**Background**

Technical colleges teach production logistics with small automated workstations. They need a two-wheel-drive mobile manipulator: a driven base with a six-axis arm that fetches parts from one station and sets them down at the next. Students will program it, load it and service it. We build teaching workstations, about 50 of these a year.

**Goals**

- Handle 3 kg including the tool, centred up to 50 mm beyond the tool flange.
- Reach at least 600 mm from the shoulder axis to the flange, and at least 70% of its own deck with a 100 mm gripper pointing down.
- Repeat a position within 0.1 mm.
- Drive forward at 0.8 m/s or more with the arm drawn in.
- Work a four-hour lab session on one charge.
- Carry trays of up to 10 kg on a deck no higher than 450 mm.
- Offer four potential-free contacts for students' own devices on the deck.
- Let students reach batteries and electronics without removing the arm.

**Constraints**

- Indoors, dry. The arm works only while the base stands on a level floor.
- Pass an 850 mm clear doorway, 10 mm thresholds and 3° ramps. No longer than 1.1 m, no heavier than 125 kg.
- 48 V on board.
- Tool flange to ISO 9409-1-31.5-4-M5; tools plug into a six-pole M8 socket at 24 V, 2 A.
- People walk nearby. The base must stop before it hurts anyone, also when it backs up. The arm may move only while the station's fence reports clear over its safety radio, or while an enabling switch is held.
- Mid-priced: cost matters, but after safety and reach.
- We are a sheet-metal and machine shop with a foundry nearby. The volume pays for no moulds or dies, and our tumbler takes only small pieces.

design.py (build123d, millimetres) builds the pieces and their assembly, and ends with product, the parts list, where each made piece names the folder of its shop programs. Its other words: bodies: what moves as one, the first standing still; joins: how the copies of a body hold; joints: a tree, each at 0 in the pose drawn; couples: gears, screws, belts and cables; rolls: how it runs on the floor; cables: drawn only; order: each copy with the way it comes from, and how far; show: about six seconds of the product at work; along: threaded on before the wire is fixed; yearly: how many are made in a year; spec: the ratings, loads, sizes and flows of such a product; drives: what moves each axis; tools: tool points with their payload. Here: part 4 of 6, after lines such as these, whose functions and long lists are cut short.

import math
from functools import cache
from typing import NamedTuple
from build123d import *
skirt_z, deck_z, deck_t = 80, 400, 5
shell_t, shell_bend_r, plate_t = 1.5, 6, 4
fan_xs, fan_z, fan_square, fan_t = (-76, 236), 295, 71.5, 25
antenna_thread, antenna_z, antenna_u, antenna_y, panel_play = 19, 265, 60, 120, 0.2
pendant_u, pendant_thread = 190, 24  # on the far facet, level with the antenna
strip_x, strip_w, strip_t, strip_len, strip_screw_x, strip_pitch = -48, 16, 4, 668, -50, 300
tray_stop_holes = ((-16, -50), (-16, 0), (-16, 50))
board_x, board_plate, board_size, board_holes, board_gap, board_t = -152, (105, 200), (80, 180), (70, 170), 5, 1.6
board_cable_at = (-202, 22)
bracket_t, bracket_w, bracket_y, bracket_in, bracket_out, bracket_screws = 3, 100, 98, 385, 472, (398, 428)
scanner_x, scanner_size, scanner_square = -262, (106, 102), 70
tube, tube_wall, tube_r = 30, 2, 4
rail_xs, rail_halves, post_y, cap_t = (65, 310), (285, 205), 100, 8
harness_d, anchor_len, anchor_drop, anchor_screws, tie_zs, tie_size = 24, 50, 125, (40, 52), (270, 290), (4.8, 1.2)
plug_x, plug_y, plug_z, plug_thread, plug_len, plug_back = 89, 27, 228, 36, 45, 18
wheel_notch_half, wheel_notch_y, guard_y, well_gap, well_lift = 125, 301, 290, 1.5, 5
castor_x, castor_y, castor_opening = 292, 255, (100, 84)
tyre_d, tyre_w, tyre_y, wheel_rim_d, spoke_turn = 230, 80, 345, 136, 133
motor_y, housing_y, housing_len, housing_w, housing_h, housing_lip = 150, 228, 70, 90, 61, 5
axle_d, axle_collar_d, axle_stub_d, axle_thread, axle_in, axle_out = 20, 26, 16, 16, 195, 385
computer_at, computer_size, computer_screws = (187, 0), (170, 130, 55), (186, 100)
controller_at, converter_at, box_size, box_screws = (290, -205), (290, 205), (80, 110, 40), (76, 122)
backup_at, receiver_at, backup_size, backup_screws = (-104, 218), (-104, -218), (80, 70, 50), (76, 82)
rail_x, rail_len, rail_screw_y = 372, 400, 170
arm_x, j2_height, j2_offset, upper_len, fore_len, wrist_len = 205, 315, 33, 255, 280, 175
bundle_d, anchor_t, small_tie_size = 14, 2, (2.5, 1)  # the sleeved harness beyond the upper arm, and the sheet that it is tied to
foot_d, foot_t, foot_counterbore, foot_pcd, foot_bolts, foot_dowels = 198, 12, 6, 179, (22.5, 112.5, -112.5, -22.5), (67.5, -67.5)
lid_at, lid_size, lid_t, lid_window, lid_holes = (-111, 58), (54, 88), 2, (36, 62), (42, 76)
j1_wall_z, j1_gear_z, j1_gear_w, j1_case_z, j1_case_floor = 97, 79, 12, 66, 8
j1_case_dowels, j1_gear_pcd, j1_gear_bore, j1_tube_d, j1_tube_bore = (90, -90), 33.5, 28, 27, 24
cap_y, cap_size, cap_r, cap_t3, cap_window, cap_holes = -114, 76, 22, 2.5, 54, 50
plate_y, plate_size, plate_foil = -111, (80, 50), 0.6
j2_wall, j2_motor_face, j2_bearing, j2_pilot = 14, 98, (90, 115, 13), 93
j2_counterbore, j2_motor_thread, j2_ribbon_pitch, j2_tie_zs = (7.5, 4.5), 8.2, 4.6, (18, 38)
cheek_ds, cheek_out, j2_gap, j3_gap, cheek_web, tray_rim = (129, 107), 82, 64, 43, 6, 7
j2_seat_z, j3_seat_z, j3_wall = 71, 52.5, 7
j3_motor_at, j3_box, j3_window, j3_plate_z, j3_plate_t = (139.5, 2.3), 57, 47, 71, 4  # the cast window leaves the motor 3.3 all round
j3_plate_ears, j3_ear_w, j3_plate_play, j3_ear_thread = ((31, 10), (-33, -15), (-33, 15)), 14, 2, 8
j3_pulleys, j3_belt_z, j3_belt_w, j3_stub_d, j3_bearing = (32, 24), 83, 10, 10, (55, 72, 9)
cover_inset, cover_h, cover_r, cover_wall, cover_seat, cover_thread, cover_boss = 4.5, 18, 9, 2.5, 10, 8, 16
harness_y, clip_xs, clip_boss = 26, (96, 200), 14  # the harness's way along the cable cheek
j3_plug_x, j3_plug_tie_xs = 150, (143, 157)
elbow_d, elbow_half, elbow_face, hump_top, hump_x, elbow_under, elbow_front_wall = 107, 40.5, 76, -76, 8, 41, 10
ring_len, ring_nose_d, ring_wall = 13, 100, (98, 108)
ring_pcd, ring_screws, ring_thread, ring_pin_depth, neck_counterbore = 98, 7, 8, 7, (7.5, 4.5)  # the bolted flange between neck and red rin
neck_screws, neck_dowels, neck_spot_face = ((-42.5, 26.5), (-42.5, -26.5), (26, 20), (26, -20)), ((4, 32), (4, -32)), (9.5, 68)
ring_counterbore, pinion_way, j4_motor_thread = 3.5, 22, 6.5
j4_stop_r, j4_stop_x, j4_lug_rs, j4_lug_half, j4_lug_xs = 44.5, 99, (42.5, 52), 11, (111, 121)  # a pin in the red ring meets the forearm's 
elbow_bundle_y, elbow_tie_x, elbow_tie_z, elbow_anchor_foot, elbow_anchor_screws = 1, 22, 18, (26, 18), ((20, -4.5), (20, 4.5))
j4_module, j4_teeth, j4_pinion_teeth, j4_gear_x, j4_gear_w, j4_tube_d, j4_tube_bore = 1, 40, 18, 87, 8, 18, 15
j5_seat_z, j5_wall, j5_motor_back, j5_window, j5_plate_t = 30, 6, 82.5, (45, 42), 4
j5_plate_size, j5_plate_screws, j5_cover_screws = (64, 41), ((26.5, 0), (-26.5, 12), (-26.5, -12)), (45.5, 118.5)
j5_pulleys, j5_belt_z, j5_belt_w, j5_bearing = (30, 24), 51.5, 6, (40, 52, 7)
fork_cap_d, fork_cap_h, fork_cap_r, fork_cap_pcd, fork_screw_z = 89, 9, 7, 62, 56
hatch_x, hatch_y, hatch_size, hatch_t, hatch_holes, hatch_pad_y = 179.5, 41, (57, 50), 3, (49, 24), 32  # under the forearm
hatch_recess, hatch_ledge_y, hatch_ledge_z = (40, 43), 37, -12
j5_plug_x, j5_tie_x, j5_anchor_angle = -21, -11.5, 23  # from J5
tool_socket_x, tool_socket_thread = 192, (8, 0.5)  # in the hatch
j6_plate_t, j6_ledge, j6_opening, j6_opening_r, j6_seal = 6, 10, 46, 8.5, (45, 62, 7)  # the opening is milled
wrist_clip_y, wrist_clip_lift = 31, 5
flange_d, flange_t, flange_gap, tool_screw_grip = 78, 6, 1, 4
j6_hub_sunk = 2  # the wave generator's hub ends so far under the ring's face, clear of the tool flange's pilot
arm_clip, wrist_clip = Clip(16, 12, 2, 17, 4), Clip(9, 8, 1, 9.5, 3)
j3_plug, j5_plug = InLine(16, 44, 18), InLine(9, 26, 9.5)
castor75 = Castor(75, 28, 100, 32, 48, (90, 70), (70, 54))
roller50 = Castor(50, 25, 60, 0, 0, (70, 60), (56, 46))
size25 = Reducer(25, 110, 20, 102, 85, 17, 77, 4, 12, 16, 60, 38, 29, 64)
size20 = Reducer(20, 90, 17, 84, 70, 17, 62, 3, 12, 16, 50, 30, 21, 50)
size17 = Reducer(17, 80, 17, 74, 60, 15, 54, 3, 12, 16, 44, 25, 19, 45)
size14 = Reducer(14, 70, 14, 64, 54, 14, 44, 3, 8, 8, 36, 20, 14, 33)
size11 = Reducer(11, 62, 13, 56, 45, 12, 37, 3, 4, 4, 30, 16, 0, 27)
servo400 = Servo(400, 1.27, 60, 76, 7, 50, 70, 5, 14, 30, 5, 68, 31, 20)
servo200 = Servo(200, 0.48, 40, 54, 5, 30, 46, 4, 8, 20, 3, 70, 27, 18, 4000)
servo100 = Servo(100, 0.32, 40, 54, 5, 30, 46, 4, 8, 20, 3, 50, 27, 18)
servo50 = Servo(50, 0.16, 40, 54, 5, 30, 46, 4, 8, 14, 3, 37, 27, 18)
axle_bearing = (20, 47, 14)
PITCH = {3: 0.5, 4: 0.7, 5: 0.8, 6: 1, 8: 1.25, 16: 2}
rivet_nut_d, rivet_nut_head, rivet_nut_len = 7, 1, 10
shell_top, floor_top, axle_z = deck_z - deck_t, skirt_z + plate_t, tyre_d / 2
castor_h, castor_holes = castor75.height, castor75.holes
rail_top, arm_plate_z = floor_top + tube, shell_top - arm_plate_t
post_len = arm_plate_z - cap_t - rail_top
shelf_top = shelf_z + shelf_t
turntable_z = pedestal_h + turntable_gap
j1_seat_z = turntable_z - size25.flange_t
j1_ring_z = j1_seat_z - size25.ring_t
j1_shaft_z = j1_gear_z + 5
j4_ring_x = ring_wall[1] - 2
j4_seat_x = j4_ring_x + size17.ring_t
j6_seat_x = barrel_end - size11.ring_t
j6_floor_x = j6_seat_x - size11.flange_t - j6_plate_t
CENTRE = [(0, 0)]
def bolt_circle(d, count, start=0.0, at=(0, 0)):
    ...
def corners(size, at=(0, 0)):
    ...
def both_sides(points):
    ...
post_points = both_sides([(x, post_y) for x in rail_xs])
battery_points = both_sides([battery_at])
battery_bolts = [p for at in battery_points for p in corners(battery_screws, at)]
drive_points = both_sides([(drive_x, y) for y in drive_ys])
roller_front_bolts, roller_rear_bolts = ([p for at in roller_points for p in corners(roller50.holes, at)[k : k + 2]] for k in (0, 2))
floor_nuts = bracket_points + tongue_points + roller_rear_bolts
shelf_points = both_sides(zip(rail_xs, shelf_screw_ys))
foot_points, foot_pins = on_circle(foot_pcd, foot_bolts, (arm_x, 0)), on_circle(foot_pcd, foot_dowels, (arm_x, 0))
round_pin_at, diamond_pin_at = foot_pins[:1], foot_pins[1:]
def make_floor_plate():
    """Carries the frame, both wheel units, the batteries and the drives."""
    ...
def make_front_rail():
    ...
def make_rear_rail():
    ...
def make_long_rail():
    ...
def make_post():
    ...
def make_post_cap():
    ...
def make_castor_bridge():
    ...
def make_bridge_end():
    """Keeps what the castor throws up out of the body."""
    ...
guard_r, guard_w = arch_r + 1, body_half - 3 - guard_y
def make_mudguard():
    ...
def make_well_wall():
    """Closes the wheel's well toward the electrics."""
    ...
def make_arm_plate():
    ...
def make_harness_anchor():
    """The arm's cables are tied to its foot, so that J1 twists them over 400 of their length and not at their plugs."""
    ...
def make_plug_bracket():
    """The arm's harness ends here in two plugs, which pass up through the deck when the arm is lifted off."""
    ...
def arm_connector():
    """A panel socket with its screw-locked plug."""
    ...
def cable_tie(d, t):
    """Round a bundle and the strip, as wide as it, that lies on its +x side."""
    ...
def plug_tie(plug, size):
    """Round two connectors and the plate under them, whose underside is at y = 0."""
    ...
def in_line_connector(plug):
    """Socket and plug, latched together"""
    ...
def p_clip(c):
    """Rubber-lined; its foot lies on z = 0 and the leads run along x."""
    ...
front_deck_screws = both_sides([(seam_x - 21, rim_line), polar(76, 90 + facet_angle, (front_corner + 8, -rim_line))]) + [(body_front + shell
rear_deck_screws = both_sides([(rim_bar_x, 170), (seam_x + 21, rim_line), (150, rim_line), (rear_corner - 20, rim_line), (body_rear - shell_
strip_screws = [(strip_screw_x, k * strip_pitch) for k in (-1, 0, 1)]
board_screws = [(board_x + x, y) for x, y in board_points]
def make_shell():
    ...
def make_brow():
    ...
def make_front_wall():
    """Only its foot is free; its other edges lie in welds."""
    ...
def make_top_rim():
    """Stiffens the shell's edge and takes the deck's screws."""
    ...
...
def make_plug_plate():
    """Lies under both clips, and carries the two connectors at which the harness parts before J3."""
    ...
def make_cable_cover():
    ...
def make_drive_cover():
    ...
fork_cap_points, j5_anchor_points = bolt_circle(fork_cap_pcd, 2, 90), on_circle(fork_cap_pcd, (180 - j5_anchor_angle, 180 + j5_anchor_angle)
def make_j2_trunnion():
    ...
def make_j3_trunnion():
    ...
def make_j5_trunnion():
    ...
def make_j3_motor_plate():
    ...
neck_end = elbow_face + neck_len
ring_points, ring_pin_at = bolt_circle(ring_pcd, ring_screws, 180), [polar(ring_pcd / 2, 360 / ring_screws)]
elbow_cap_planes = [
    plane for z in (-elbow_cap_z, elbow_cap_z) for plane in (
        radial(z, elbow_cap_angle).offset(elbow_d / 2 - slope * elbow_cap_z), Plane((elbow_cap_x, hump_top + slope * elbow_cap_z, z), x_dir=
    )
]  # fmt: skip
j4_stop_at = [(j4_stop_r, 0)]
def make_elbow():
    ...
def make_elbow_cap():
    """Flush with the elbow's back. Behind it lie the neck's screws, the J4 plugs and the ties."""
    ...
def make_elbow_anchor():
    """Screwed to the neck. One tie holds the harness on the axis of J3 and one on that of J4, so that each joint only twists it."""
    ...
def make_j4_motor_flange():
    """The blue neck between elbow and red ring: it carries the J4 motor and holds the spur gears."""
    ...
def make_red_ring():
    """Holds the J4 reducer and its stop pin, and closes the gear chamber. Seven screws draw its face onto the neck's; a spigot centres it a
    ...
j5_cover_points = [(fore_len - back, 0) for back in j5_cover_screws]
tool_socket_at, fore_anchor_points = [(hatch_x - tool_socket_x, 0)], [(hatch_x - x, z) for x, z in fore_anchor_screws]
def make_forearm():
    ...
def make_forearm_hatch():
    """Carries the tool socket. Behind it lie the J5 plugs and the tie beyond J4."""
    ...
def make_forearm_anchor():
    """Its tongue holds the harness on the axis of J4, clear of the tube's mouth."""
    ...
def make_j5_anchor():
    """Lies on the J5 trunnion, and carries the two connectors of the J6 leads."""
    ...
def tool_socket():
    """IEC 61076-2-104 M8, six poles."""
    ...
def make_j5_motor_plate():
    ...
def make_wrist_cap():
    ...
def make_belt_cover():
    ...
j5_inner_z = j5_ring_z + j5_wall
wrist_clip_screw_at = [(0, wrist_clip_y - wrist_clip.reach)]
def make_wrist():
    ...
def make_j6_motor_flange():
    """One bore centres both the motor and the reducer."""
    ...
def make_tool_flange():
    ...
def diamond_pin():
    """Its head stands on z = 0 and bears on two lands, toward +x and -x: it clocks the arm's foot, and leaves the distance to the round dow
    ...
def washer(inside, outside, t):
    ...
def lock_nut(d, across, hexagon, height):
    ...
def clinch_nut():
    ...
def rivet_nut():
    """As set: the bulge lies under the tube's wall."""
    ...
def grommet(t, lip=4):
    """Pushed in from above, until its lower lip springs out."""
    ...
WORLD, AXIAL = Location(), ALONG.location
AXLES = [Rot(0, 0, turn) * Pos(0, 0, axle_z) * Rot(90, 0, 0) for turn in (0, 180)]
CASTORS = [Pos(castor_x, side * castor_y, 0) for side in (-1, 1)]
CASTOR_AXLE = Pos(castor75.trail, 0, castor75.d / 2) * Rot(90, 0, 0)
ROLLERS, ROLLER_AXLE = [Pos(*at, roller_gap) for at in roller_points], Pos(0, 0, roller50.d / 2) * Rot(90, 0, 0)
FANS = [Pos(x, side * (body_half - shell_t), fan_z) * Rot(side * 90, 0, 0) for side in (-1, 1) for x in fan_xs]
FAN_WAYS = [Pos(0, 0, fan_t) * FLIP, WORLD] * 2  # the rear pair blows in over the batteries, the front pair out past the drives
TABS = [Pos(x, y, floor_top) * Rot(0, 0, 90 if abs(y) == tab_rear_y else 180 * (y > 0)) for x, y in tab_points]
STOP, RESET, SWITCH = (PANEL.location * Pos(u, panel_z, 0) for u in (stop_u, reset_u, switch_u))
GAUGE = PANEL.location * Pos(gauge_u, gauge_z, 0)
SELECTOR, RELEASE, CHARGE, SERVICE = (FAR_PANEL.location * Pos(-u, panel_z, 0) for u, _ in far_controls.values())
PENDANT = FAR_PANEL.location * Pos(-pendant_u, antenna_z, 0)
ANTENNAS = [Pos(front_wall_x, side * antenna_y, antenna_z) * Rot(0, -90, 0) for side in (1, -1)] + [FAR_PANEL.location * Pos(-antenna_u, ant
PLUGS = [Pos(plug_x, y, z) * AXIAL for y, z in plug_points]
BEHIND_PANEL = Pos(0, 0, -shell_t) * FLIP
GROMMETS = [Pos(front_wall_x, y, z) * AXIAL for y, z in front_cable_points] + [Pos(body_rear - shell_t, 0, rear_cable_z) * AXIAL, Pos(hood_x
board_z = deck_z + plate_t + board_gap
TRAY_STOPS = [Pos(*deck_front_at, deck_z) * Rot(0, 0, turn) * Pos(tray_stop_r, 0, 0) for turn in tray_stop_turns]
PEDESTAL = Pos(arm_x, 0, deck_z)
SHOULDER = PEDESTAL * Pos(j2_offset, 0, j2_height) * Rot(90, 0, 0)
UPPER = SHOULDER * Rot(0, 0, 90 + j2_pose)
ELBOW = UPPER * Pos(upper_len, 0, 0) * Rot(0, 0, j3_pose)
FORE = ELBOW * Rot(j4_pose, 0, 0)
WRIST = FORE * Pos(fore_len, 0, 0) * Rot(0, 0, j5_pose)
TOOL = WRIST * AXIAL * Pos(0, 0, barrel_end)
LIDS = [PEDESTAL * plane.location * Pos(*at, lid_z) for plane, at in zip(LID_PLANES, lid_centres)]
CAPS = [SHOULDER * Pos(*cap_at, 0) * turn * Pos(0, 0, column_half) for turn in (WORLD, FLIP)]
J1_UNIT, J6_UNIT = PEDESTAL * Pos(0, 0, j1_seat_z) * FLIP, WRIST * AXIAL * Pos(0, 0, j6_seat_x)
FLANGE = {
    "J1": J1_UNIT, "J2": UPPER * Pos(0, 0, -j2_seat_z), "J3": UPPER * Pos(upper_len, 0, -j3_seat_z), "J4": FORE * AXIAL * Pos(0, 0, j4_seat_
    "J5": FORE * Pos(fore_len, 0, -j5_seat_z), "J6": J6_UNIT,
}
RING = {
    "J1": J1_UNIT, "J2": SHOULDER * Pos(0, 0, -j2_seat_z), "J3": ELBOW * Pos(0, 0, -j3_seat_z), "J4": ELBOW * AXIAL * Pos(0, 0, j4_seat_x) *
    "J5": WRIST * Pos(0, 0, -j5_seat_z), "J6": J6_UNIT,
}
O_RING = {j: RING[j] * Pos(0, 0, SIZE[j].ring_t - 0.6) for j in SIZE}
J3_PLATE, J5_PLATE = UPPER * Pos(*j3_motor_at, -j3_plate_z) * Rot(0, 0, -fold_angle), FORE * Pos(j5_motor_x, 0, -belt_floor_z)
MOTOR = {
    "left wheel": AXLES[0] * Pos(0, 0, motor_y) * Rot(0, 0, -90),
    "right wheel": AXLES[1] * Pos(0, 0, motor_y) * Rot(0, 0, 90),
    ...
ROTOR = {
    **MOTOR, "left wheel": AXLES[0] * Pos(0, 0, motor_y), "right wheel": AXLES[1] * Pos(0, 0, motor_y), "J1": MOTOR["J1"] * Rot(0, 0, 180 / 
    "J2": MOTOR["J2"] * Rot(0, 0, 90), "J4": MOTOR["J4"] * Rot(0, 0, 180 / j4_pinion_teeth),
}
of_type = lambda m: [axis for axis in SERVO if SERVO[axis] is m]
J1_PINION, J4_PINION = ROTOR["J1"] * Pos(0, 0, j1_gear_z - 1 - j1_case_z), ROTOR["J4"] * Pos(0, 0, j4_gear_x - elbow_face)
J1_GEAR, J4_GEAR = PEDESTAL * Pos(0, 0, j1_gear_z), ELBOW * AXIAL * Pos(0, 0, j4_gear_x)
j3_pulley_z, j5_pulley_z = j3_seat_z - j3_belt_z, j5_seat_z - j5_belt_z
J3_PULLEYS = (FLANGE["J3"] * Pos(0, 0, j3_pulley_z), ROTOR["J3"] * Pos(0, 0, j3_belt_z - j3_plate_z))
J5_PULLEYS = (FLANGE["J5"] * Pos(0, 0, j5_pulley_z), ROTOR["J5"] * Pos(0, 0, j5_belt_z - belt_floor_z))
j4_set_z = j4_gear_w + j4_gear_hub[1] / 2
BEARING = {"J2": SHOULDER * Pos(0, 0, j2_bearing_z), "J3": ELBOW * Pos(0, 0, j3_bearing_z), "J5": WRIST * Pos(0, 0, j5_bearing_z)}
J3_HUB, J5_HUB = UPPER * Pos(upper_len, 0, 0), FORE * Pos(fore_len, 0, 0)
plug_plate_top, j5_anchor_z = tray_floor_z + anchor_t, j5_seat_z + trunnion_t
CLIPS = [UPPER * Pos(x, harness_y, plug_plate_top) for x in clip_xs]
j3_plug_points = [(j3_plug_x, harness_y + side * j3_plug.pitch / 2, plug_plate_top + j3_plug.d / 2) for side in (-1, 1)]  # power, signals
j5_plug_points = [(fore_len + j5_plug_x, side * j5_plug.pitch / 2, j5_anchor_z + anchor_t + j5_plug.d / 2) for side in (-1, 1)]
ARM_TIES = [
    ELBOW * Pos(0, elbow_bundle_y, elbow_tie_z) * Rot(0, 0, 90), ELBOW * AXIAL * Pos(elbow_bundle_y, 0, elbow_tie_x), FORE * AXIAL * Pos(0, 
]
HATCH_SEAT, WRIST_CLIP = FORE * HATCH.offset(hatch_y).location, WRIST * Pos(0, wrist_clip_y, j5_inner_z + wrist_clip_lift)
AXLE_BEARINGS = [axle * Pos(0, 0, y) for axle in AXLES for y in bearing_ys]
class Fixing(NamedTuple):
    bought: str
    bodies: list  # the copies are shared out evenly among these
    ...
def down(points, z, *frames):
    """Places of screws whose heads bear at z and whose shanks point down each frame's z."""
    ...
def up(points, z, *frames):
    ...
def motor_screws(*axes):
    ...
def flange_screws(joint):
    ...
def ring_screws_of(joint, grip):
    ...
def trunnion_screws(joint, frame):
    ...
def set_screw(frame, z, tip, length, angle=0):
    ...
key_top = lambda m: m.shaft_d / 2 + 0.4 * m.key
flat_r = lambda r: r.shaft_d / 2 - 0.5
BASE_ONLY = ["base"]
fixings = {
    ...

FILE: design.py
    "Scanner screw": Fixing("ISO7380 M4x10", BASE_ONLY, up(scanner_screws, skirt_z - plate_t)),

    "Rear deck screw": Fixing("ISO10642 M5x10", BASE_ONLY, down(rear_deck_screws, deck_z)),
    "Front deck screw": Fixing("ISO10642 M5x10", BASE_ONLY, down(front_deck_screws, deck_z)),
    "Strip screw": Fixing("ISO10642 M3x8", BASE_ONLY, down(strip_screws, deck_z + strip_t)),
    "Tray stop screw": Fixing("ISO10642 M4x8", BASE_ONLY, down(tray_stop_holes, bracket_t, *TRAY_STOPS)),
    "Board screw": Fixing("ISO7380 M3x16", BASE_ONLY, down(board_screws, board_z + board_t)),
    "Foot dowel": Fixing("ISO2338 6x20", BASE_ONLY, down(round_pin_at, arm_plate_z + 4)),
    "Foot screw": Fixing("ISO4762 M8x20", BASE_ONLY, down(foot_points, deck_z + foot_t - foot_counterbore)),
    "Lid screw": Fixing("ISO7380 M3x8", BASE_ONLY, down(corners(lid_holes), lid_t, *LIDS)),
    "J1 flange screw": Fixing("ISO4762 M4x28", ["shoulder"], down(flange_holes(size25), 0, J1_UNIT)),
    "J1 stop screw": Fixing("ISO4762 M8x10", ["shoulder"], up(j1_stop_at, turntable_z, PEDESTAL)),
    "J1 ring screw": Fixing("ISO4762 M4x20", BASE_ONLY, ring_screws_of("J1", j1_ring_z - j1_wall_z)),
    "J1 gear screw": Fixing("ISO4762 M3x12", ["J1 input"], up(bolt_circle(j1_gear_pcd, 4), 0, J1_GEAR)),
    "J1 pinion screw": Fixing("ISO4026 M3x6", ["J1 rotor"], set_screw(J1_PINION, -pinion_hub / 2, servo400.shaft_d / 2, 6, 90)),
    "J1 motor screw": Fixing("ISO4762 M5x16", BASE_ONLY, motor_screws("J1")),
    "J1 case dowel": Fixing("ISO2338 4x16", BASE_ONLY, up(j1_case_pins, j1_wall_z + 8, PEDESTAL)),
    "J1 case screw": Fixing("ISO4762 M5x40", BASE_ONLY, up(j1_case_screws, j1_case_z, PEDESTAL)),
    "Cap screw": Fixing("ISO10642 M3x8", ["shoulder"], down(corners((cap_holes,) * 2), cap_t3, *CAPS)),
    "J2 flange screw": Fixing("ISO4762 M4x28", ["upper arm"], flange_screws("J2")),
    "J2 ring screw": Fixing("ISO4762 M4x20", ["shoulder"], ring_screws_of("J2", j2_wall - j2_counterbore[1])),
    "J2 motor screw": Fixing("ISO4762 M5x14", ["shoulder"], motor_screws("J2")),
    "J2 shaft screw": Fixing("ISO4762 M5x14", ["J2 rotor"], down(CENTRE, servo400.shaft_len + 4, ROTOR["J2"])),
    "J2 trunnion screw": Fixing("ISO4762 M4x12", ["upper arm"], trunnion_screws("j2", UPPER)),
    "J3 flange screw": Fixing("ISO4762 M3x25", ["upper arm"], flange_screws("J3")),
    "J3 ring screw": Fixing("ISO4762 M3x16", ["elbow"], ring_screws_of("J3", j3_wall)),
    "J3 trunnion screw": Fixing("ISO4762 M3x12", ["upper arm"], trunnion_screws("j3", J3_HUB)),
    "J3 motor screw": Fixing("ISO4762 M4x10", ["upper arm"], motor_screws("J3")),
    "J3 plate screw": Fixing("ISO4762 M4x10", ["upper arm"], up(j3_plate_ears, -j3_plate_t, J3_PLATE)),
    "J3 pulley screw": Fixing("ISO4026 M3x6", ["J3 input"], set_screw(J3_PULLEYS[0], 0, j3_stub_d / 2 - 0.5, 6)),
    "J3 motor pulley screw": Fixing("ISO4026 M3x4", ["J3 rotor"], set_screw(J3_PULLEYS[1], 0, key_top(servo200), 4)),
    "Clip screw": Fixing("ISO7380 M4x10", ["upper arm"], down(clip_screw_at, plug_plate_top + arm_clip.t, UPPER)),
    "Cover screw": Fixing("ISO4762 M4x16", ["upper arm"], down(cover_points(1), cheek_out + cover_seat, UPPER) + up(cover_points(-1), -cheek_out - cover_seat, UPPER)),
    "J4 motor screw": Fixing("ISO4762 M4x10", ["elbow"], motor_screws("J4")),
    "J4 pinion screw": Fixing("ISO4026 M3x3", ["J4 rotor"], set_screw(J4_PINION, -pinion_hub / 2, servo100.shaft_d / 2, 3, 90)),
    "Neck dowel": Fixing("ISO2338 4x12", ["elbow"], down(neck_dowels, elbow_face - 6, ELBOW * AXIAL)),
    "Neck screw": Fixing("ISO4762 M5x16", ["elbow"], up(neck_screws, neck_spot_face[1], ELBOW * AXIAL)),
    "Elbow anchor screw": Fixing("ISO4762 M3x10", ["elbow"], up(elbow_anchor_screws, elbow_face - anchor_t, ELBOW * AXIAL)),
    "Elbow cap screw": Fixing("ISO10642 M3x10", ["elbow"], [ELBOW * plane.location for plane in elbow_cap_planes]),
    "J4 flange screw": Fixing("ISO4762 M3x25", ["forearm"], down(flange_holes(size17), 0, FLANGE["J4"])),
    "J4 ring screw": Fixing("ISO4762 M3x12", ["elbow"], ring_screws_of("J4", j4_ring_x - ring_wall[0] - ring_counterbore)),
    "J4 gear screw": Fixing("ISO4026 M3x4", ["J4 input"], set_screw(J4_GEAR, j4_set_z, flat_r(size17), 4)),
    "J4 stop pin": Fixing("ISO2338 6x20", ["elbow"], down(j4_stop_at, j4_stop_x, ELBOW * AXIAL)),
    "Red ring dowel": Fixing("ISO2338 4x12", ["elbow"], up(ring_pin_at, neck_end + ring_pin_depth - 1, ELBOW * AXIAL)),
    "Red ring screw": Fixing("ISO4762 M4x14", ["elbow"], up(ring_points, elbow_face + neck_counterbore[1], ELBOW * AXIAL)),
    "Forearm anchor screw": Fixing("ISO7380 M3x8", ["forearm"], down(fore_anchor_points, hatch_ledge_y + anchor_t - hatch_y, HATCH_SEAT)),
    "Hatch screw": Fixing("ISO10642 M3x10", ["forearm"], down(corners(hatch_holes), hatch_t, HATCH_SEAT)),
    "J5 flange screw": Fixing("ISO4762 M3x20", ["forearm"], flange_screws("J5")),
    "J5 ring screw": Fixing("ISO4762 M3x12", ["wrist"], ring_screws_of("J5", j5_wall)),
    "J5 trunnion screw": Fixing("ISO4762 M3x10", ["forearm"], trunnion_screws("j5", J5_HUB)),
    "J5 motor screw": Fixing("ISO4762 M4x10", ["forearm"], motor_screws("J5")),
    "J5 plate screw": Fixing("ISO4762 M3x10", ["forearm"], up(j5_plate_screws, -j5_plate_t, J5_PLATE)),
    "J5 pulley screw": Fixing("ISO4026 M3x3", ["J5 input"], set_screw(J5_PULLEYS[0], 0, flat_r(size14), 3)),
    "J5 motor pulley screw": Fixing("ISO4026 M3x4", ["J5 rotor"], set_screw(J5_PULLEYS[1], 0, key_top(servo50), 4)),
    "Belt cover screw": Fixing("ISO4762 M3x20", ["forearm"], up(j5_cover_points, -fork_screw_z, FORE)),
    "Wrist cap screw": Fixing("ISO4762 M3x25", ["forearm"], down(fork_cap_points, fork_screw_z, J5_HUB)),
    "J5 anchor screw": Fixing("ISO7380 M3x6", ["forearm"], down(j5_anchor_points, j5_anchor_z + anchor_t, J5_HUB)),
    "Wrist clip screw": Fixing("ISO7380 M3x10", ["wrist"], down([(0, -wrist_clip.reach)], wrist_clip.t, WRIST_CLIP)),
    "J6 motor screw": Fixing("ISO4762 M4x10", ["wrist"], motor_screws("J6")),
    "J6 flange screw": Fixing("ISO4762 M3x25", ["wrist"], down(flange_holes(size11), 0, J6_UNIT)),
    "J6 shaft screw": Fixing("ISO4762 M3x10", ["J6 rotor"], down(CENTRE, servo50.shaft_len + 4, ROTOR["J6"])),
    "Tool flange screw": Fixing("ISO4762 M3x10", ["flange"], ring_screws_of("J6", tool_screw_grip)),
}


def fitted(name):
    return [place * fixings[name].shape for place in fixings[name].places]


def each(shape, places):
    return [place * shape for place in places]


def lying(x, y, along):
    """The place of a frame tube that lies on the floor plate."""
    return Plane((x, y, floor_top + tube / 2), x_dir=(0, 0, 1), z_dir=along).location


def on_rail(name):
    return Pos(rail_x, module_y(name), shelf_top)


if __name__ == "__main__":
    assembly = Compound(children=[
        WORLD * make_floor_plate(),  # Floor plate-1
        lying(rail_xs[0], 0, (0, 1, 0)) * make_front_rail(),  # Front rail-1
        lying(rail_xs[1], 0, (0, 1, 0)) * make_rear_rail(),  # Rear rail-1
        *each(make_long_rail(), [lying(sum(rail_xs) / 2, side * post_y, (1, 0, 0)) for side in (-1, 1)]),  # Long rail
        *each(make_post(), down(post_points, rail_top + post_len / 2)),  # Post
        *each(make_post_cap(), down(post_points, arm_plate_z - cap_t)),  # Post cap
        *each(make_castor_bridge(), CASTORS),  # Castor bridge
        *each(make_bridge_end(), [place * Rot(0, 0, turn) * Rot(90, 0, 0) * Pos(0, 0, castor_opening[1] / 2) for place in CASTORS for turn in (0, 180)]),  # Bridge end
        *each(clinch_nut(), down(corners(castor_holes), castor_h + plate_t, *CASTORS) + down(floor_nuts, floor_top) + up(battery_bolts, skirt_z) + down(roller_front_bolts, skirt_z)),  # Clinch nut
        *each(make_mudguard(), down(both_sides([(0, guard_y + guard_w / 2)]), 0)),  # Mudguard
        *each(make_well_wall(), [Rot(0, 0, turn) * Rot(90, 0, 0) * Pos(0, 0, guard_y - shell_t) for turn in (0, 180)]),  # Well wall
        WORLD * make_arm_plate(),  # Arm plate-1
        WORLD * make_harness_anchor(),  # Harness anchor-1
        *each(cable_tie(harness_d, bracket_t), [Pos(arm_x, 0, z) for z in tie_zs]),  # Cable tie
        WORLD * make_plug_bracket(),  # Plug bracket-1
        *each(arm_connector(), PLUGS),  # Arm connector
        *each(panel_nut(plug_thread), up(CENTRE, -bracket_t, *PLUGS)),  # Arm connector nut
        *each(castor_plate(castor75), CASTORS),  # Castor plate
        *each(castor_fork(castor75), CASTORS),  # Castor fork
        *each(castor_wheel(castor75), [place * CASTOR_AXLE for place in CASTORS]),  # Castor wheel
        *each(roller_fork(roller50), ROLLERS),  # Anti-tip roller fork
        *each(castor_wheel(roller50), [place * ROLLER_AXLE for place in ROLLERS]),  # Anti-tip roller wheel
        *each(make_axle_housing(), AXLES),  # Axle housing
        *each(bearing_ring(axle_bearing, True), AXLE_BEARINGS),  # Axle bearing outer
        *each(bearing_ring(axle_bearing, False), AXLE_BEARINGS),  # Axle bearing inner
        *each(make_axle(), AXLES),  # Axle
        *each(axle_key(*key_seats[0]), AXLES),  # Wheel key
        *each(axle_key(*key_seats[1]), AXLES),  # Gearbox key
        *each(make_axle_spacer(), AXLES),  # Axle spacer
        *each(gearbox_case(), AXLES),  # Gearbox case
        *each(gearbox_input(), AXLES),  # Gearbox input
        *each(gearbox_output(), AXLES),  # Gearbox output
        *each(tyre(), down(CENTRE, tyre_y, *AXLES)),  # Tyre
        *each(rim_face(), down(CENTRE, tyre_y, *AXLES)),  # Rim face
        *each(rim_back(), down(CENTRE, tyre_y, *AXLES)),  # Rim back
        *each(washer(17, 30, 3), down(CENTRE, hub_end, *AXLES)),  # Axle washer
        *each(lock_nut(axle_thread, 24, 14.8, 19.6), down(CENTRE, hub_end + 3, *AXLES)),  # Axle nut
        *each(rivet_nut(), down(shelf_points, rail_top)),  # Rivet nut
        WORLD * make_shelf(),  # Shelf-1
        *each(servo_drive(), down(drive_points, floor_top)),  # Servo drive
        Pos(*backup_at, floor_top) * cased(backup_size, backup_screws, backup_ports),  # Release supply-1
        Pos(*receiver_at, floor_top) * cased(backup_size, backup_screws, receiver_ports),  # Guard receiver-1
        Pos(*computer_at, shelf_top) * cased(computer_size, computer_screws, computer_ports),  # Computer-1
        Pos(*controller_at, shelf_top) * cased(box_size, box_screws, controller_ports),  # Controller-1
        Pos(*converter_at, shelf_top) * cased(box_size, box_screws, converter_ports),  # Converter-1
        Pos(rail_x, 0, shelf_top) * mounting_rail(),  # Mounting rail-1
        on_rail("breaker") * rail_module("breaker"),  # Breaker-1
        on_rail("fuses") * rail_module("fuses"),  # Fuse block-1
        *each(rail_module("contactor 1"), [on_rail("contactor 1"), on_rail("contactor 2")]),  # Contactor
        on_rail("precharge") * rail_module("precharge"),  # Precharge resistor-1
        on_rail("bus") * rail_module("bus"),  # Bus block-1
        on_rail("terminals") * rail_module("terminals"),  # Terminal block-1
        on_rail("relay") * rail_module("relay"),  # Safety relay-1
        *each(battery(), down(battery_points, floor_top)),  # Battery
        WORLD * make_shell(),  # Shell-1
        WORLD * make_brow(),  # Brow-1
        WORLD * make_front_wall(),  # Front wall-1
        WORLD * make_top_rim(),  # Top rim-1
        *each(make_foot_tab(), TABS),  # Foot tab
        *each(fan(), [place * turn for place, turn in zip(FANS, FAN_WAYS)]),  # Fan
        *each(lock_nut(4, 7, 3.2, 5), down(corners((fan_square,) * 2), fan_t, *FANS)),  # Fan nut
        *each(grommet(shell_t), GROMMETS),  # Grommet
        Pos(*board_cable_at, shell_top) * grommet(deck_t, 1.5),  # Deck grommet-1
        STOP * stop_body(),  # Stop button body-1
        STOP * stop_mushroom(),  # Stop button mushroom-1
        STOP * BEHIND_PANEL * panel_nut(22),  # Stop button nut-1
        RESET * push_button(),  # Reset button-1
        RESET * BEHIND_PANEL * panel_nut(19),  # Reset button nut-1
        CHARGE * charge_socket(),  # Charge socket-1
        CHARGE * BEHIND_PANEL * panel_nut(24),  # Charge socket nut-1
        SERVICE * service_socket(),  # Service socket-1
        SERVICE * BEHIND_PANEL * panel_nut(24),  # Service socket nut-1
        PENDANT * pendant_socket(),  # Pendant socket-1
        PENDANT * BEHIND_PANEL * panel_nut(pendant_thread),  # Pendant socket nut-1
        SELECTOR * release_selector(),  # Release selector-1
        SELECTOR * BEHIND_PANEL * panel_nut(22),  # Release selector nut-1
        RELEASE * push_button(),  # Release button-1
        RELEASE * BEHIND_PANEL * panel_nut(19),  # Release button nut-1
        *each(antenna(), ANTENNAS),  # Antenna
        *each(panel_nut(antenna_thread), [place * BEHIND_PANEL for place in ANTENNAS]),  # Antenna nut
        SWITCH * main_switch(),  # Main switch-1
        GAUGE * charge_gauge(),  # Charge gauge-1
        WORLD * make_rear_carrier(),  # Rear carrier-1
        *each(make_bumper_bracket(), down(both_sides([(0, bracket_y)]), 0)),  # Bumper bracket
        WORLD * make_rear_pad(),  # Rear pad-1
        WORLD * rear_safety_edge(),  # Rear safety edge-1
        WORLD * make_front_carrier(),  # Front carrier-1
        WORLD * make_hood_wall(),  # Hood wall-1
        WORLD * make_hood_top(),  # Hood top-1
        WORLD * front_safety_edge(),  # Front safety edge-1
        Pos(scanner_x, 0, skirt_z) * scanner(),  # Scanner-1
        WORLD * make_arm_pad(),  # Arm pad-1
        WORLD * make_rear_deck(),  # Rear deck-1
        WORLD * make_front_deck(),  # Front deck-1
        WORLD * make_seam_strip(),  # Seam strip-1
        *each(make_tray_stop(), TRAY_STOPS),  # Tray stop
        WORLD * make_board_plate(),  # Board plate-1
        *each(washer(3.2, 6, board_gap), down(board_screws, deck_z + plate_t)),  # Board spacer
        Pos(board_x, 0, board_z) * make_relay_board(),  # Relay board-1
        *[MOTOR[axis] * servo_stator(servo400) for axis in of_type(servo400)],  # Servo 400 W stator
        *[ROTOR[axis] * servo_rotor(servo400) for axis in of_type(servo400)],  # Servo 400 W rotor
        *[MOTOR[axis] * servo_brake(servo400) for axis in of_type(servo400)],  # Servo 400 W brake
        *[MOTOR[axis] * servo_encoder(servo400) for axis in of_type(servo400)],  # Servo 400 W encoder
        MOTOR["J3"] * servo_stator(servo200),  # Servo 200 W stator-1
        ROTOR["J3"] * servo_rotor(servo200),  # Servo 200 W rotor-1
        MOTOR["J3"] * servo_brake(servo200),  # Servo 200 W brake-1
        MOTOR["J3"] * servo_encoder(servo200),  # Servo 200 W encoder-1
        MOTOR["J4"] * servo_stator(servo100),  # Servo 100 W stator-1
        ROTOR["J4"] * servo_rotor(servo100),  # Servo 100 W rotor-1
        MOTOR["J4"] * servo_brake(servo100),  # Servo 100 W brake-1
        MOTOR["J4"] * servo_encoder(servo100),  # Servo 100 W encoder-1
        *[MOTOR[axis] * servo_stator(servo50) for axis in of_type(servo50)],  # Servo 50 W stator
        *[ROTOR[axis] * servo_rotor(servo50) for axis in of_type(servo50)],  # Servo 50 W rotor
        *[MOTOR[axis] * servo_brake(servo50) for axis in of_type(servo50)],  # Servo 50 W brake
        *[MOTOR[axis] * servo_encoder(servo50) for axis in of_type(servo50)],  # Servo 50 W encoder
        PEDESTAL * make_pedestal(),  # Pedestal-1
        *each(make_box_lid(), LIDS),  # Box lid
        *each(encoder_cells(), LIDS),  # Encoder cells
        PEDESTAL * make_j1_gear_case(),  # J1 gear case-1
        PEDESTAL * Pos(0, 0, j1_case_z) * make_j1_cable_tube(),  # J1 cable tube-1
        J1_PINION * make_j1_pinion(),  # J1 pinion-1
        J1_GEAR * make_j1_gear(),  # J1 gear-1
        FLANGE["J1"] * reducer_flange(size25),  # J1 reducer flange-1
        RING["J1"] * reducer_ring(size25),  # J1 reducer ring-1
        RING["J1"] * hollow_input(size25, -size25.flange_t - 1, j1_seat_z - j1_shaft_z),  # J1 reducer input-1
        O_RING["J1"] * o_ring(size25),  # J1 O-ring-1
        SHOULDER * make_shoulder(),  # Shoulder-1
        *each(make_shoulder_cap(), CAPS),  # Shoulder cap
        SHOULDER * AXIAL * Pos(plate_y, 0, plate_x) * Rot(0, 0, 90) * make_name_plate(),  # Name plate-1
        FLANGE["J2"] * reducer_flange(size25),  # J2 reducer flange-1
        RING["J2"] * reducer_ring(size25),  # J2 reducer ring-1
        RING["J2"] * keyed_input(size25, servo400, j2_seat_z + j2_motor_z, -1),  # J2 reducer input-1
        O_RING["J2"] * o_ring(size25),  # J2 O-ring-1
        BEARING["J2"] * thin_bearing_ring(j2_bearing, True),  # J2 bearing outer-1
        BEARING["J2"] * thin_bearing_ring(j2_bearing, False),  # J2 bearing inner-1
        UPPER * make_j2_trunnion(),  # J2 trunnion-1
        *each(j2_cable_tie(), [SHOULDER * Pos(0, 0, z) for z in j2_tie_zs]),  # J2 cable tie
        UPPER * Pos(0, 0, tray_floor_z) * make_plug_plate(),  # Plug plate-1
        *each(p_clip(arm_clip), CLIPS),  # Harness clip
        *each(in_line_connector(j3_plug), [UPPER * Pos(at) for at in j3_plug_points]),  # J3 connector
        *each(plug_tie(j3_plug, tie_size), [UPPER * AXIAL * Pos(harness_y, tray_floor_z, x) for x in j3_plug_tie_xs]),  # J3 connector tie
        UPPER * make_upper_arm(),  # Upper arm-1
        UPPER * Pos(0, 0, cheek_out) * make_cable_cover(),  # Cable cover-1
        UPPER * Pos(0, 0, -cheek_out) * make_drive_cover(),  # Drive cover-1
        J3_PLATE * make_j3_motor_plate(),  # J3 motor plate-1
        J3_PULLEYS[0] * pulley(j3_pulleys[0], j3_belt_w, j3_stub_d),  # J3 pulley-1
        J3_PULLEYS[1] * pulley(j3_pulleys[1], j3_belt_w, servo200.shaft_d, servo200.key),  # J3 motor pulley-1
        J3_PULLEYS[0] * Rot(0, 0, j3_belt_angle) * belt(j3_pulleys, j3_centres, j3_belt_w),  # J3 belt-1
        FLANGE["J3"] * reducer_flange(size20),  # J3 reducer flange-1
        RING["J3"] * reducer_ring(size20),  # J3 reducer ring-1
        FLANGE["J3"] * stub_input(size20, j3_stub_d, j3_pulley_z - j3_belt_w / 2 - 1, j3_pulley_z),  # J3 reducer input-1
        O_RING["J3"] * o_ring(size20),  # J3 O-ring-1
        BEARING["J3"] * thin_bearing_ring(j3_bearing, True),  # J3 bearing outer-1
        BEARING["J3"] * thin_bearing_ring(j3_bearing, False),  # J3 bearing inner-1
        J3_HUB * make_j3_trunnion(),  # J3 trunnion-1
        ELBOW * make_elbow(),  # Elbow-1
        ELBOW * make_elbow_cap(),  # Elbow cap-1
        ELBOW * make_elbow_anchor(),  # Elbow anchor-1
        *each(cable_tie(bundle_d, anchor_t), ARM_TIES),  # Harness tie
        ELBOW * make_j4_motor_flange(),  # J4 motor flange-1

        ELBOW * AXIAL * Pos(0, 0, elbow_face) * make_j4_cable_tube(),  # J4 cable tube-1
        J4_PINION * make_j4_pinion(),  # J4 pinion-1
        J4_GEAR * make_j4_gear(),  # J4 gear-1
        ELBOW * make_red_ring(),  # Red ring-1
        FLANGE["J4"] * reducer_flange(size17),  # J4 reducer flange-1
        RING["J4"] * reducer_ring(size17),  # J4 reducer ring-1
        RING["J4"] * hollow_input(size17, -size17.flange_t - 1, j4_seat_x - j4_gear_x, j4_seat_x - j4_gear_x - j4_set_z),  # J4 reducer input-1
        O_RING["J4"] * o_ring(size17),  # J4 O-ring-1
        FORE * make_forearm(),  # Forearm-1
        FORE * make_belt_cover(),  # Belt cover-1
        FORE * make_wrist_cap(),  # Wrist cap-1
        FORE * make_forearm_anchor(),  # Forearm anchor-1
        HATCH_SEAT * make_forearm_hatch(),  # Forearm hatch-1
        HATCH_SEAT * Pos(*tool_socket_at[0], hatch_t) * tool_socket(),  # Tool socket-1
        J5_PLATE * make_j5_motor_plate(),  # J5 motor plate-1
        J5_PULLEYS[0] * pulley(j5_pulleys[0], j5_belt_w, size14.shaft_d),  # J5 pulley-1
        J5_PULLEYS[1] * pulley(j5_pulleys[1], j5_belt_w, servo50.shaft_d, servo50.key),  # J5 motor pulley-1
        J5_PULLEYS[0] * Rot(0, 0, 180) * belt(j5_pulleys, j5_motor_back, j5_belt_w),  # J5 belt-1
        FLANGE["J5"] * reducer_flange(size14),  # J5 reducer flange-1
        RING["J5"] * reducer_ring(size14),  # J5 reducer ring-1
        FLANGE["J5"] * hollow_input(size14, j5_pulley_z - j5_belt_w / 2 - 1, size14.ring_t - 1, j5_pulley_z),  # J5 reducer input-1
        O_RING["J5"] * o_ring(size14),  # J5 O-ring-1
        BEARING["J5"] * thin_bearing_ring(j5_bearing, True),  # J5 bearing outer-1
        BEARING["J5"] * thin_bearing_ring(j5_bearing, False),  # J5 bearing inner-1
        J5_HUB * make_j5_trunnion(),  # J5 trunnion-1
        J5_HUB * Pos(0, 0, j5_anchor_z) * make_j5_anchor(),  # J5 anchor-1
        *each(in_line_connector(j5_plug), [FORE * Pos(at) for at in j5_plug_points]),  # J5 connector
        J5_HUB * AXIAL * Pos(0, j5_anchor_z, j5_tie_x) * plug_tie(j5_plug, small_tie_size),  # J5 connector tie-1
        WRIST * Pos(*wrist_clip_screw_at[0], j5_inner_z) * washer(3.2, 6, wrist_clip_lift),  # Wrist clip spacer-1
        WRIST_CLIP * p_clip(wrist_clip),  # Wrist clip-1
        WRIST * make_wrist(),  # Wrist-1
        MOTOR["J6"] * make_j6_motor_flange(),  # J6 motor flange-1
        FLANGE["J6"] * reducer_flange(size11),  # J6 reducer flange-1
        RING["J6"] * reducer_ring(size11),  # J6 reducer ring-1
        RING["J6"] * keyed_input(size11, servo50, j6_floor_x - j6_seat_x, 1, j6_hub_sunk),  # J6 reducer input-1
        O_RING["J6"] * o_ring(size11),  # J6 O-ring-1
        TOOL * Pos(0, 0, -j6_seal[2]) * lip_seal(j6_seal),  # J6 seal-1
        TOOL * make_tool_flange(),  # Tool flange-1
        *fitted("Castor screw"),  # Castor screw
        *fitted("Roller screw"),  # Roller screw
        *fitted("Gearbox screw"),  # Gearbox screw
        *fitted("Wheel motor screw"),  # Wheel motor screw
        *fitted("Housing dowel"),  # Housing dowel
        *fitted("Housing screw"),  # Housing screw
        *fitted("Electronics screw"),  # Electronics screw
        *fitted("Rail screw"),  # Rail screw
        *fitted("Shelf screw"),  # Shelf screw
        *fitted("Drive screw"),  # Drive screw
        *fitted("Battery screw"),  # Battery screw
        *fitted("Anchor screw"),  # Anchor screw
        *fitted("Post screw"),  # Post screw
        *fitted("Fan screw"),  # Fan screw
        *fitted("Shell screw"),  # Shell screw
        *fitted("Bumper screw"),  # Bumper screw
        *fitted("Scanner screw"),  # Scanner screw
        *fitted("Rear deck screw"),  # Rear deck screw
        *fitted("Front deck screw"),  # Front deck screw
        *fitted("Strip screw"),  # Strip screw
        *fitted("Tray stop screw"),  # Tray stop screw
        *fitted("Board screw"),  # Board screw
        *fitted("Foot dowel"),  # Foot dowel
        Pos(*diamond_pin_at[0], shell_top) * diamond_pin(),  # Foot diamond pin-1
        *fitted("Foot screw"),  # Foot screw
        *fitted("Lid screw"),  # Lid screw
        *fitted("J1 flange screw"),  # J1 flange screw
        *fitted("J1 stop screw"),  # J1 stop screw
        *fitted("J1 ring screw"),  # J1 ring screw
        *fitted("J1 gear screw"),  # J1 gear screw
        *fitted("J1 pinion screw"),  # J1 pinion screw
        *fitted("J1 motor screw"),  # J1 motor screw
        *fitted("J1 case dowel"),  # J1 case dowel
        *fitted("J1 case screw"),  # J1 case screw
        *fitted("Cap screw"),  # Cap screw
        *fitted("J2 flange screw"),  # J2 flange screw
        *fitted("J2 ring screw"),  # J2 ring screw
        *fitted("J2 motor screw"),  # J2 motor screw
        *fitted("J2 shaft screw"),  # J2 shaft screw
        *fitted("J2 trunnion screw"),  # J2 trunnion screw
        *fitted("J3 flange screw"),  # J3 flange screw
        *fitted("J3 ring screw"),  # J3 ring screw
        *fitted("J3 trunnion screw"),  # J3 trunnion screw
        *fitted("J3 motor screw"),  # J3 motor screw
        *fitted("J3 plate screw"),  # J3 plate screw
        *fitted("J3 pulley screw"),  # J3 pulley screw
        *fitted("J3 motor pulley screw"),  # J3 motor pulley screw
        *fitted("Clip screw"),  # Clip screw
        *fitted("Cover screw"),  # Cover screw
        *fitted("J4 motor screw"),  # J4 motor screw
        *fitted("J4 pinion screw"),  # J4 pinion screw
        *fitted("Neck dowel"),  # Neck dowel
        *fitted("Neck screw"),  # Neck screw
        *fitted("Elbow anchor screw"),  # Elbow anchor screw
        *fitted("Elbow cap screw"),  # Elbow cap screw
        *fitted("J4 flange screw"),  # J4 flange screw
        *fitted("J4 ring screw"),  # J4 ring screw
        *fitted("J4 gear screw"),  # J4 gear screw
        *fitted("J4 stop pin"),  # J4 stop pin
        *fitted("Red ring screw"),  # Red ring screw
        *fitted("Red ring dowel"),  # Red ring dowel
        *fitted("Forearm anchor screw"),  # Forearm anchor screw
        *fitted("Hatch screw"),  # Hatch screw
        *fitted("J5 flange screw"),  # J5 flange screw
        *fitted("J5 ring screw"),  # J5 ring screw
        *fitted("J5 trunnion screw"),  # J5 trunnion screw
        *fitted("J5 motor screw"),  # J5 motor screw
        *fitted("J5 plate screw"),  # J5 plate screw
        *fitted("J5 pulley screw"),  # J5 pulley screw
        *fitted("J5 motor pulley screw"),  # J5 motor pulley screw
        *fitted("Belt cover screw"),  # Belt cover screw
        *fitted("Wrist cap screw"),  # Wrist cap screw
        *fitted("J5 anchor screw"),  # J5 anchor screw
        *fitted("Wrist clip screw"),  # Wrist clip screw
        *fitted("J6 motor screw"),  # J6 motor screw
        *fitted("J6 flange screw"),  # J6 flange screw
        *fitted("J6 shaft screw"),  # J6 shaft screw
        *fitted("Tool flange screw"),  # Tool flange screw
    ])


# ================================================================ the product
def made(folder, material, finish):
    return {"folder": folder, "material": material, "finish": finish}


def bought(name, grams, finish="steel", material="steel", **more):
    return {"bought": name, "grams": grams, "finish": finish, "material": material, **more}


def threads(d, points, z0, z1, male=False, pitch=None):
    return [{"male": male, "d": d, "pitch": pitch or PITCH[d], "from": [x, y, z0], "to": [x, y, z1]} for x, y in points]


def cross_thread(z, inside, outside):
    return [{"male": False, "d": 3, "pitch": PITCH[3], "from": [outside / 2, 0, z], "to": [inside / 2, 0, z]}]


def copies(name, count=None):
    return [f"{name}-{k + 1}" for k in range(count or len(fixings[name].places))]


def half(name, k, count=None):
    """The first (0) or second (1) half of the copies."""
    every = copies(name, count)
    return every[k * len(every) // 2 : (k + 1) * len(every) // 2]


def point(frame, *xyz):
    return [round(v, 3) for v in (frame * Pos(*xyz or (0, 0, 0))).position]


def way(frame, *xyz):
    return [round(v, 6) for v in (frame * Pos(*xyz or (0, 0, 1))).position - frame.position]


YELLOW, BLACK, BLUE, RED, GLOSS = "#e2b70f paint", "#1b1b1d paint", "#15477a paint", "#6e2f2c paint", "#101012 paint"
S235, DC01, AL, SHEET_AL, CAST = "mild steel S235", "steel DC01", "aluminium 6061-T6", "aluminium 5052-H32", "aluminium A356"  # the castings come from the foundry heat treated to T6
DARK, GREY, RUBBER = "black plastic", "light grey plastic", "black rubber"
CASTOR, WHEEL, STOP_BUTTON = "swivel castor 75 mm, polyurethane tread, 100 kg", "pneumatic wheel 9 x 3 on a split rim with keyed hub", "emergency stop button 22 mm, 2 NC, 24 V 6 A, twist to release"
ROLLER = "rigid castor 50 mm, 60 high, polyurethane tread, 150 kg"
GEARBOX = "planetary gearbox 60 mm, 32:1, 45 Nm, hollow keyed output"
wheel_ratio, reducer_ratio = 32, {"J1": 50, "J2": 120, "J3": 100, "J4": 50, "J5": 100, "J6": 50}
reducer_grams = {"J1": (950, 780, 360), "J2": (950, 780, 220), "J3": (620, 520, 240), "J4": (470, 350, 180), "J5": (340, 260, 110), "J6": (220, 140, 40)}
servo_grams = {servo400: (900, 250, 380, 70), servo200: (500, 115, 190, 40), servo100: (350, 80, 190, 40), servo50: (240, 60, 190, 40)}
SERVO_PARTS, REDUCER_PARTS = ("stator", "rotor", "brake", "encoder"), ("flange", "ring", "input")

pieces = {
    "Floor plate": made("floor_plate", S235, BLACK),
    "Front rail": made("front_rail", S235, BLACK),
    "Rear rail": made("rear_rail", S235, BLACK),
    "Long rail": made("long_rail", S235, BLACK),
    "Post": made("post", S235, BLACK),
    "Post cap": made("post_cap", S235, BLACK),
    "Castor bridge": made("castor_bridge", S235, BLACK),
    "Bridge end": made("bridge_end", DC01, BLACK),
    "Mudguard": made("mudguard", DC01, BLACK),
    "Well wall": made("well_wall", DC01, BLACK),
    "Arm plate": made("arm_plate", S235, "zinc steel"),
    "Harness anchor": made("harness_anchor", "galvanised steel DX51D", "zinc steel"),
    "Plug bracket": made("plug_bracket", SHEET_AL, "aluminium"),
    "Axle housing": made("axle_housing", AL, "aluminium"),
    "Axle": made("axle", "steel C45", "blackened steel"),
    "Axle spacer": made("axle_spacer", "stainless steel 303", "stainless steel"),
    "Shelf": made("shelf", SHEET_AL, "aluminium"),
    "Shell": made("shell", DC01, YELLOW),
    "Brow": made("brow", DC01, YELLOW),
    "Front wall": made("front_wall", DC01, YELLOW),
    "Top rim": made("top_rim", S235, YELLOW),
    "Foot tab": made("foot_tab", S235, YELLOW),
    "Rear carrier": made("rear_carrier", S235, BLACK),
    "Bumper bracket": made("bumper_bracket", S235, BLACK),
    "Rear pad": made("rear_pad", "foam", RUBBER),
    "Front carrier": made("front_carrier", SHEET_AL, BLACK),
    "Hood wall": made("hood_wall", SHEET_AL, BLACK),
    "Hood top": made("hood_top", SHEET_AL, BLACK),
    "Arm pad": made("arm_pad", SHEET_AL, GLOSS),
    "Rear deck": made("rear_deck", SHEET_AL, GLOSS),
    "Front deck": made("front_deck", SHEET_AL, GLOSS),
    "Seam strip": made("seam_strip", AL, GLOSS),
    "Tray stop": made("tray_stop", SHEET_AL, GLOSS),
    "Board plate": made("board_plate", SHEET_AL, GLOSS),
    "Relay board": made("relay_board", "FR4", "#1f8a3c plastic"),
    "Pedestal": made("pedestal", CAST, BLUE),
    "Box lid": made("box_lid", SHEET_AL, BLUE),
    "J1 gear case": made("j1_gear_case", AL, "aluminium"),
    "J1 cable tube": made("j1_cable_tube", AL, "aluminium"),
    "J1 pinion": made("j1_pinion", "alloy steel 42CrMo4", "steel"),
    "J1 gear": made("j1_gear", "alloy steel 42CrMo4", "steel"),
    "Shoulder": made("shoulder", CAST, BLUE),
    "Shoulder cap": made("shoulder_cap", "PA12", BLUE),
    "Name plate": made("name_plate", SHEET_AL, "#e4e0d6 paint"),
    "J2 trunnion": made("j2_trunnion", AL, "aluminium"),
    "Upper arm": made("upper_arm", CAST, BLUE),
    "Cable cover": made("cable_cover", "PA12", BLUE),
    "Drive cover": made("drive_cover", "PA12", BLUE),
    "J3 motor plate": made("j3_motor_plate", "stainless steel 304", "stainless steel"),
    "Plug plate": made("plug_plate", SHEET_AL, "aluminium"),
    "J3 trunnion": made("j3_trunnion", AL, "aluminium"),
    "Elbow": made("elbow", CAST, BLUE),
    "Elbow cap": made("elbow_cap", "PA12", BLUE),
    "Elbow anchor": made("elbow_anchor", "galvanised steel DX51D", "zinc steel"),
    "J4 motor flange": made("j4_motor_flange", AL, BLUE),
    "J4 cable tube": made("j4_cable_tube", AL, "aluminium"),
    "J4 pinion": made("j4_pinion", "alloy steel 42CrMo4", "steel"),
    "J4 gear": made("j4_gear", "alloy steel 42CrMo4", "steel"),
    "Red ring": made("red_ring", AL, RED),
    "Forearm": made("forearm", CAST, BLUE),
    "Forearm hatch": made("forearm_hatch", SHEET_AL, BLUE),
    "Forearm anchor": made("forearm_anchor", "galvanised steel DX51D", "zinc steel"),
    "Belt cover": made("belt_cover", "PA12", BLUE),
    "Wrist cap": made("wrist_cap", "PA12", BLUE),
    "J5 motor plate": made("j5_motor_plate", "stainless steel 304", "stainless steel"),
    "J5 trunnion": made("j5_trunnion", AL, "aluminium"),
    "J5 anchor": made("j5_anchor", SHEET_AL, "aluminium"),
    "Wrist": made("wrist", CAST, BLUE),
    "J6 motor flange": made("j6_motor_flange", AL, "aluminium"),
    "Tool flange": made("tool_flange", "stainless steel 303", "stainless steel"),
    "Clinch nut": {"bought": "CLINCH M6"},
    "Castor plate": bought(CASTOR, 170, "zinc steel"),
    "Castor fork": bought(CASTOR, 220, "zinc steel"),
    "Castor wheel": bought(CASTOR, 130, "#161c3a plastic", "polyurethane"),
    "Anti-tip roller fork": bought(ROLLER, 190, "zinc steel"),
    "Anti-tip roller wheel": bought(ROLLER, 60, "#161c3a plastic", "polyurethane"),
    "Axle bearing outer": {"bought": "BEARING 6204"},
    "Axle bearing inner": {"bought": "BEARING 6204"},
    "Wheel key": bought("parallel key DIN 6885 A 6 x 6 x 32", 9),
    "Gearbox key": bought("parallel key DIN 6885 A 5 x 5 x 28", 5),
    "Foot diamond pin": bought("diamond locating pin DIN 6321 C 6 x 12, hardened and ground", 2),
    "Gearbox case": bought(GEARBOX, 750, "aluminium", "aluminium", threads=threads(5, servo_holes(servo400), motor_y, motor_y + 12)),
    "Gearbox input": bought(GEARBOX, 150),
    "Gearbox output": bought(GEARBOX, 300),
    "Tyre": bought(WHEEL, 1100, RUBBER, "rubber"),
    "Rim face": bought(WHEEL, 250, "#d4d6da paint", "aluminium"),
    "Rim back": bought(WHEEL, 450, BLACK, "aluminium"),
    "Axle washer": {"bought": "ISO7089 M16", "finish": "blackened steel"},
    "Axle nut": {"bought": "ISO7040 M16", "finish": "blackened steel"},
    "Fan nut": {"bought": "ISO10511 M4"},
    "Servo drive": bought("EtherCAT servo drive 48 V, 12 A, 36 A peak, with STO, encoder output, braking resistor and separately fed 24 V brake output", 350, "dark grey paint", "aluminium"),
    "Computer": bought("fanless computer 24 V 35 W with WLAN and inertial sensor", 1300, "dark grey paint", "aluminium"),
    "Controller": bought("EtherCAT motion controller 24 V 8 W, with a fused 2 A tool port", 350, "dark grey paint", "aluminium"),
    "Converter": bought("DC converter 48 V to 24 V 10 A, isolated, fused", 450, "aluminium", "aluminium"),
    "Mounting rail": bought("top-hat rail EN 60715 35 x 7.5, 400 long", 130, "zinc steel"),
    "Breaker": bought("DC circuit breaker 2 poles 63 A 125 V", 240, GREY, "PA6"),
    "Fuse block": bought("fuse terminals 60 V: 15 A with blocking diode, 10 A and 1 A", 90, GREY, "PA6"),
    "Contactor": bought("DC contactor 2 poles 63 A 60 V with mirror contact, coil 24 V 3 W", 350, GREY, "PA6"),
    "Precharge resistor": bought("PTC precharge resistor 22 ohm 60 V in a rail case", 60, GREY, "PA6"),
    "Bus block": bought("distribution block 4 poles 100 A with eight 20 A fuses", 280, GREY, "PA6"),
    "Terminal block": bought("distribution block 24 V 2 poles 20 A, with fused ways", 120, GREY, "PA6"),
    "Safety relay": bought("configurable safety relay 24 V 6 W, with two-channel, 8k2 and feedback inputs, a speed monitor for two encoders, and eight timed outputs", 400, "yellow plastic", "PA6"),
    "Guard receiver": bought("safety radio receiver 24 V 2 W, PL d, two OSSD outputs", 250, "dark grey paint", "aluminium"),
    "Release supply": bought("buffer module 24 V 2 A with its own 0.8 Ah NiMH cells and charger", 450, "dark grey paint", "aluminium"),
    "Battery": bought("LiFePO4 battery 24 V 30 Ah for series use, 60 A, 120 A peak, with protection board, thermistor, fuse and handle", 8000, "#23262b paint", "steel"),
    "Arm connector": bought("circular connector 37 poles 13 A 60 V, keyed, panel socket with plug", 110, DARK, "PA6", threads=threads(plug_thread, CENTRE, 0, -14, True, 1)),
    "Arm connector nut": bought("panel nut M36 x 1", 5, DARK, "PA6", threads=threads(plug_thread, CENTRE, 0, 4, pitch=1)),
    "Fan": bought("fan 80 x 25, 24 V 2 W", 90, DARK, "PBT-GF30"),
    "Grommet": bought("rubber grommet 12 x 8 for 1.5 mm sheet", 1, RUBBER, "rubber"),
    "Deck grommet": bought("rubber grommet 12 x 8 for 5 mm sheet", 1, RUBBER, "rubber"),
    "Cable tie": bought("cable tie 4.8 x 160", 1, DARK, "PA6"),
    "J2 cable tie": bought("cable tie 4.8 x 300", 2, DARK, "PA6"),
    "Harness clip": bought("rubber-lined P-clip 16 x 12", 8, "zinc steel"),
    "Wrist clip": bought("rubber-lined P-clip 9 x 8", 3, "zinc steel"),
    "Wrist clip spacer": bought("aluminium spacer 3.2 x 6 x 5", 0.3, "aluminium", "aluminium"),
    "Harness tie": bought("cable tie 4.8 x 120", 1, DARK, "PA6"),
    "J3 connector tie": bought("cable tie 4.8 x 160", 1, DARK, "PA6"),
    "J5 connector tie": bought("cable tie 2.5 x 100", 0.3, DARK, "PA6"),
    "J3 connector": bought("in-line connector 24 poles 5 A 60 V, keyed and latching, socket with plug", 14, DARK, "PA6"),
    "J5 connector": bought("in-line connector 6 poles 5 A 60 V, keyed and latching, socket with plug", 4, DARK, "PA6"),
    "Rivet nut": bought("blind rivet nut M5, flat head", 2, "zinc steel", threads=threads(5, CENTRE, rivet_nut_head, -rivet_nut_len)),
    "Stop button body": bought(STOP_BUTTON, 35, "#8c1d1a plastic", "PA6", threads=threads(22, CENTRE, 0, -14, True, 1)),
    "Stop button mushroom": bought(STOP_BUTTON, 15, "#c62a22 plastic", "PA6"),
    "Stop button nut": bought("panel nut M22 x 1", 3, DARK, "PA6", threads=threads(22, CENTRE, 0, 4, pitch=1)),
    "Reset button": bought("stainless push button 19 mm, 24 V 3 A", 25, "stainless steel", threads=threads(19, CENTRE, 0, -14, True, 1)),
    "Reset button nut": bought("panel nut M19 x 1", 5, "stainless steel", threads=threads(19, CENTRE, 0, 4, pitch=1)),
    "Charge socket": bought("charging socket 2 poles 60 V 15 A and a pilot pole, keyed, with touch-proof female contacts and spring lid", 40, DARK, "PA6", threads=threads(24, CENTRE, 0, -14, True, 1)),
    "Charge socket nut": bought("panel nut M24 x 1", 3, DARK, "PA6", threads=threads(24, CENTRE, 0, 4, pitch=1)),
    "Service socket": bought("RJ45 panel socket, Ethernet", 20, DARK, "PA6", threads=threads(24, CENTRE, 0, -14, True, 1)),
    "Pendant socket": bought("panel socket 4 poles 24 V 2 A, keyed", 25, DARK, "PA6", threads=threads(pendant_thread, CENTRE, 0, -14, True, 1)),
    "Release selector": bought("rotary switch 22 mm, 8 positions, 24 V 3 A", 45, DARK, "PA6", threads=threads(22, CENTRE, 0, -14, True, 1)),
    "Antenna": bought("WLAN puck antenna 2.4 and 5 GHz", 45, DARK, "ABS", threads=threads(antenna_thread, CENTRE, 0, -14, True, 1)),
    "Tool socket": bought("M8 panel socket 6 poles 30 V 2 A", 6, "stainless steel", "brass", threads=threads(tool_socket_thread[0], CENTRE, 0, -8, True, tool_socket_thread[1])),
    "Main switch": bought("snap-in rocker switch 2 poles 60 V 10 A", 20, DARK, "PA6"),
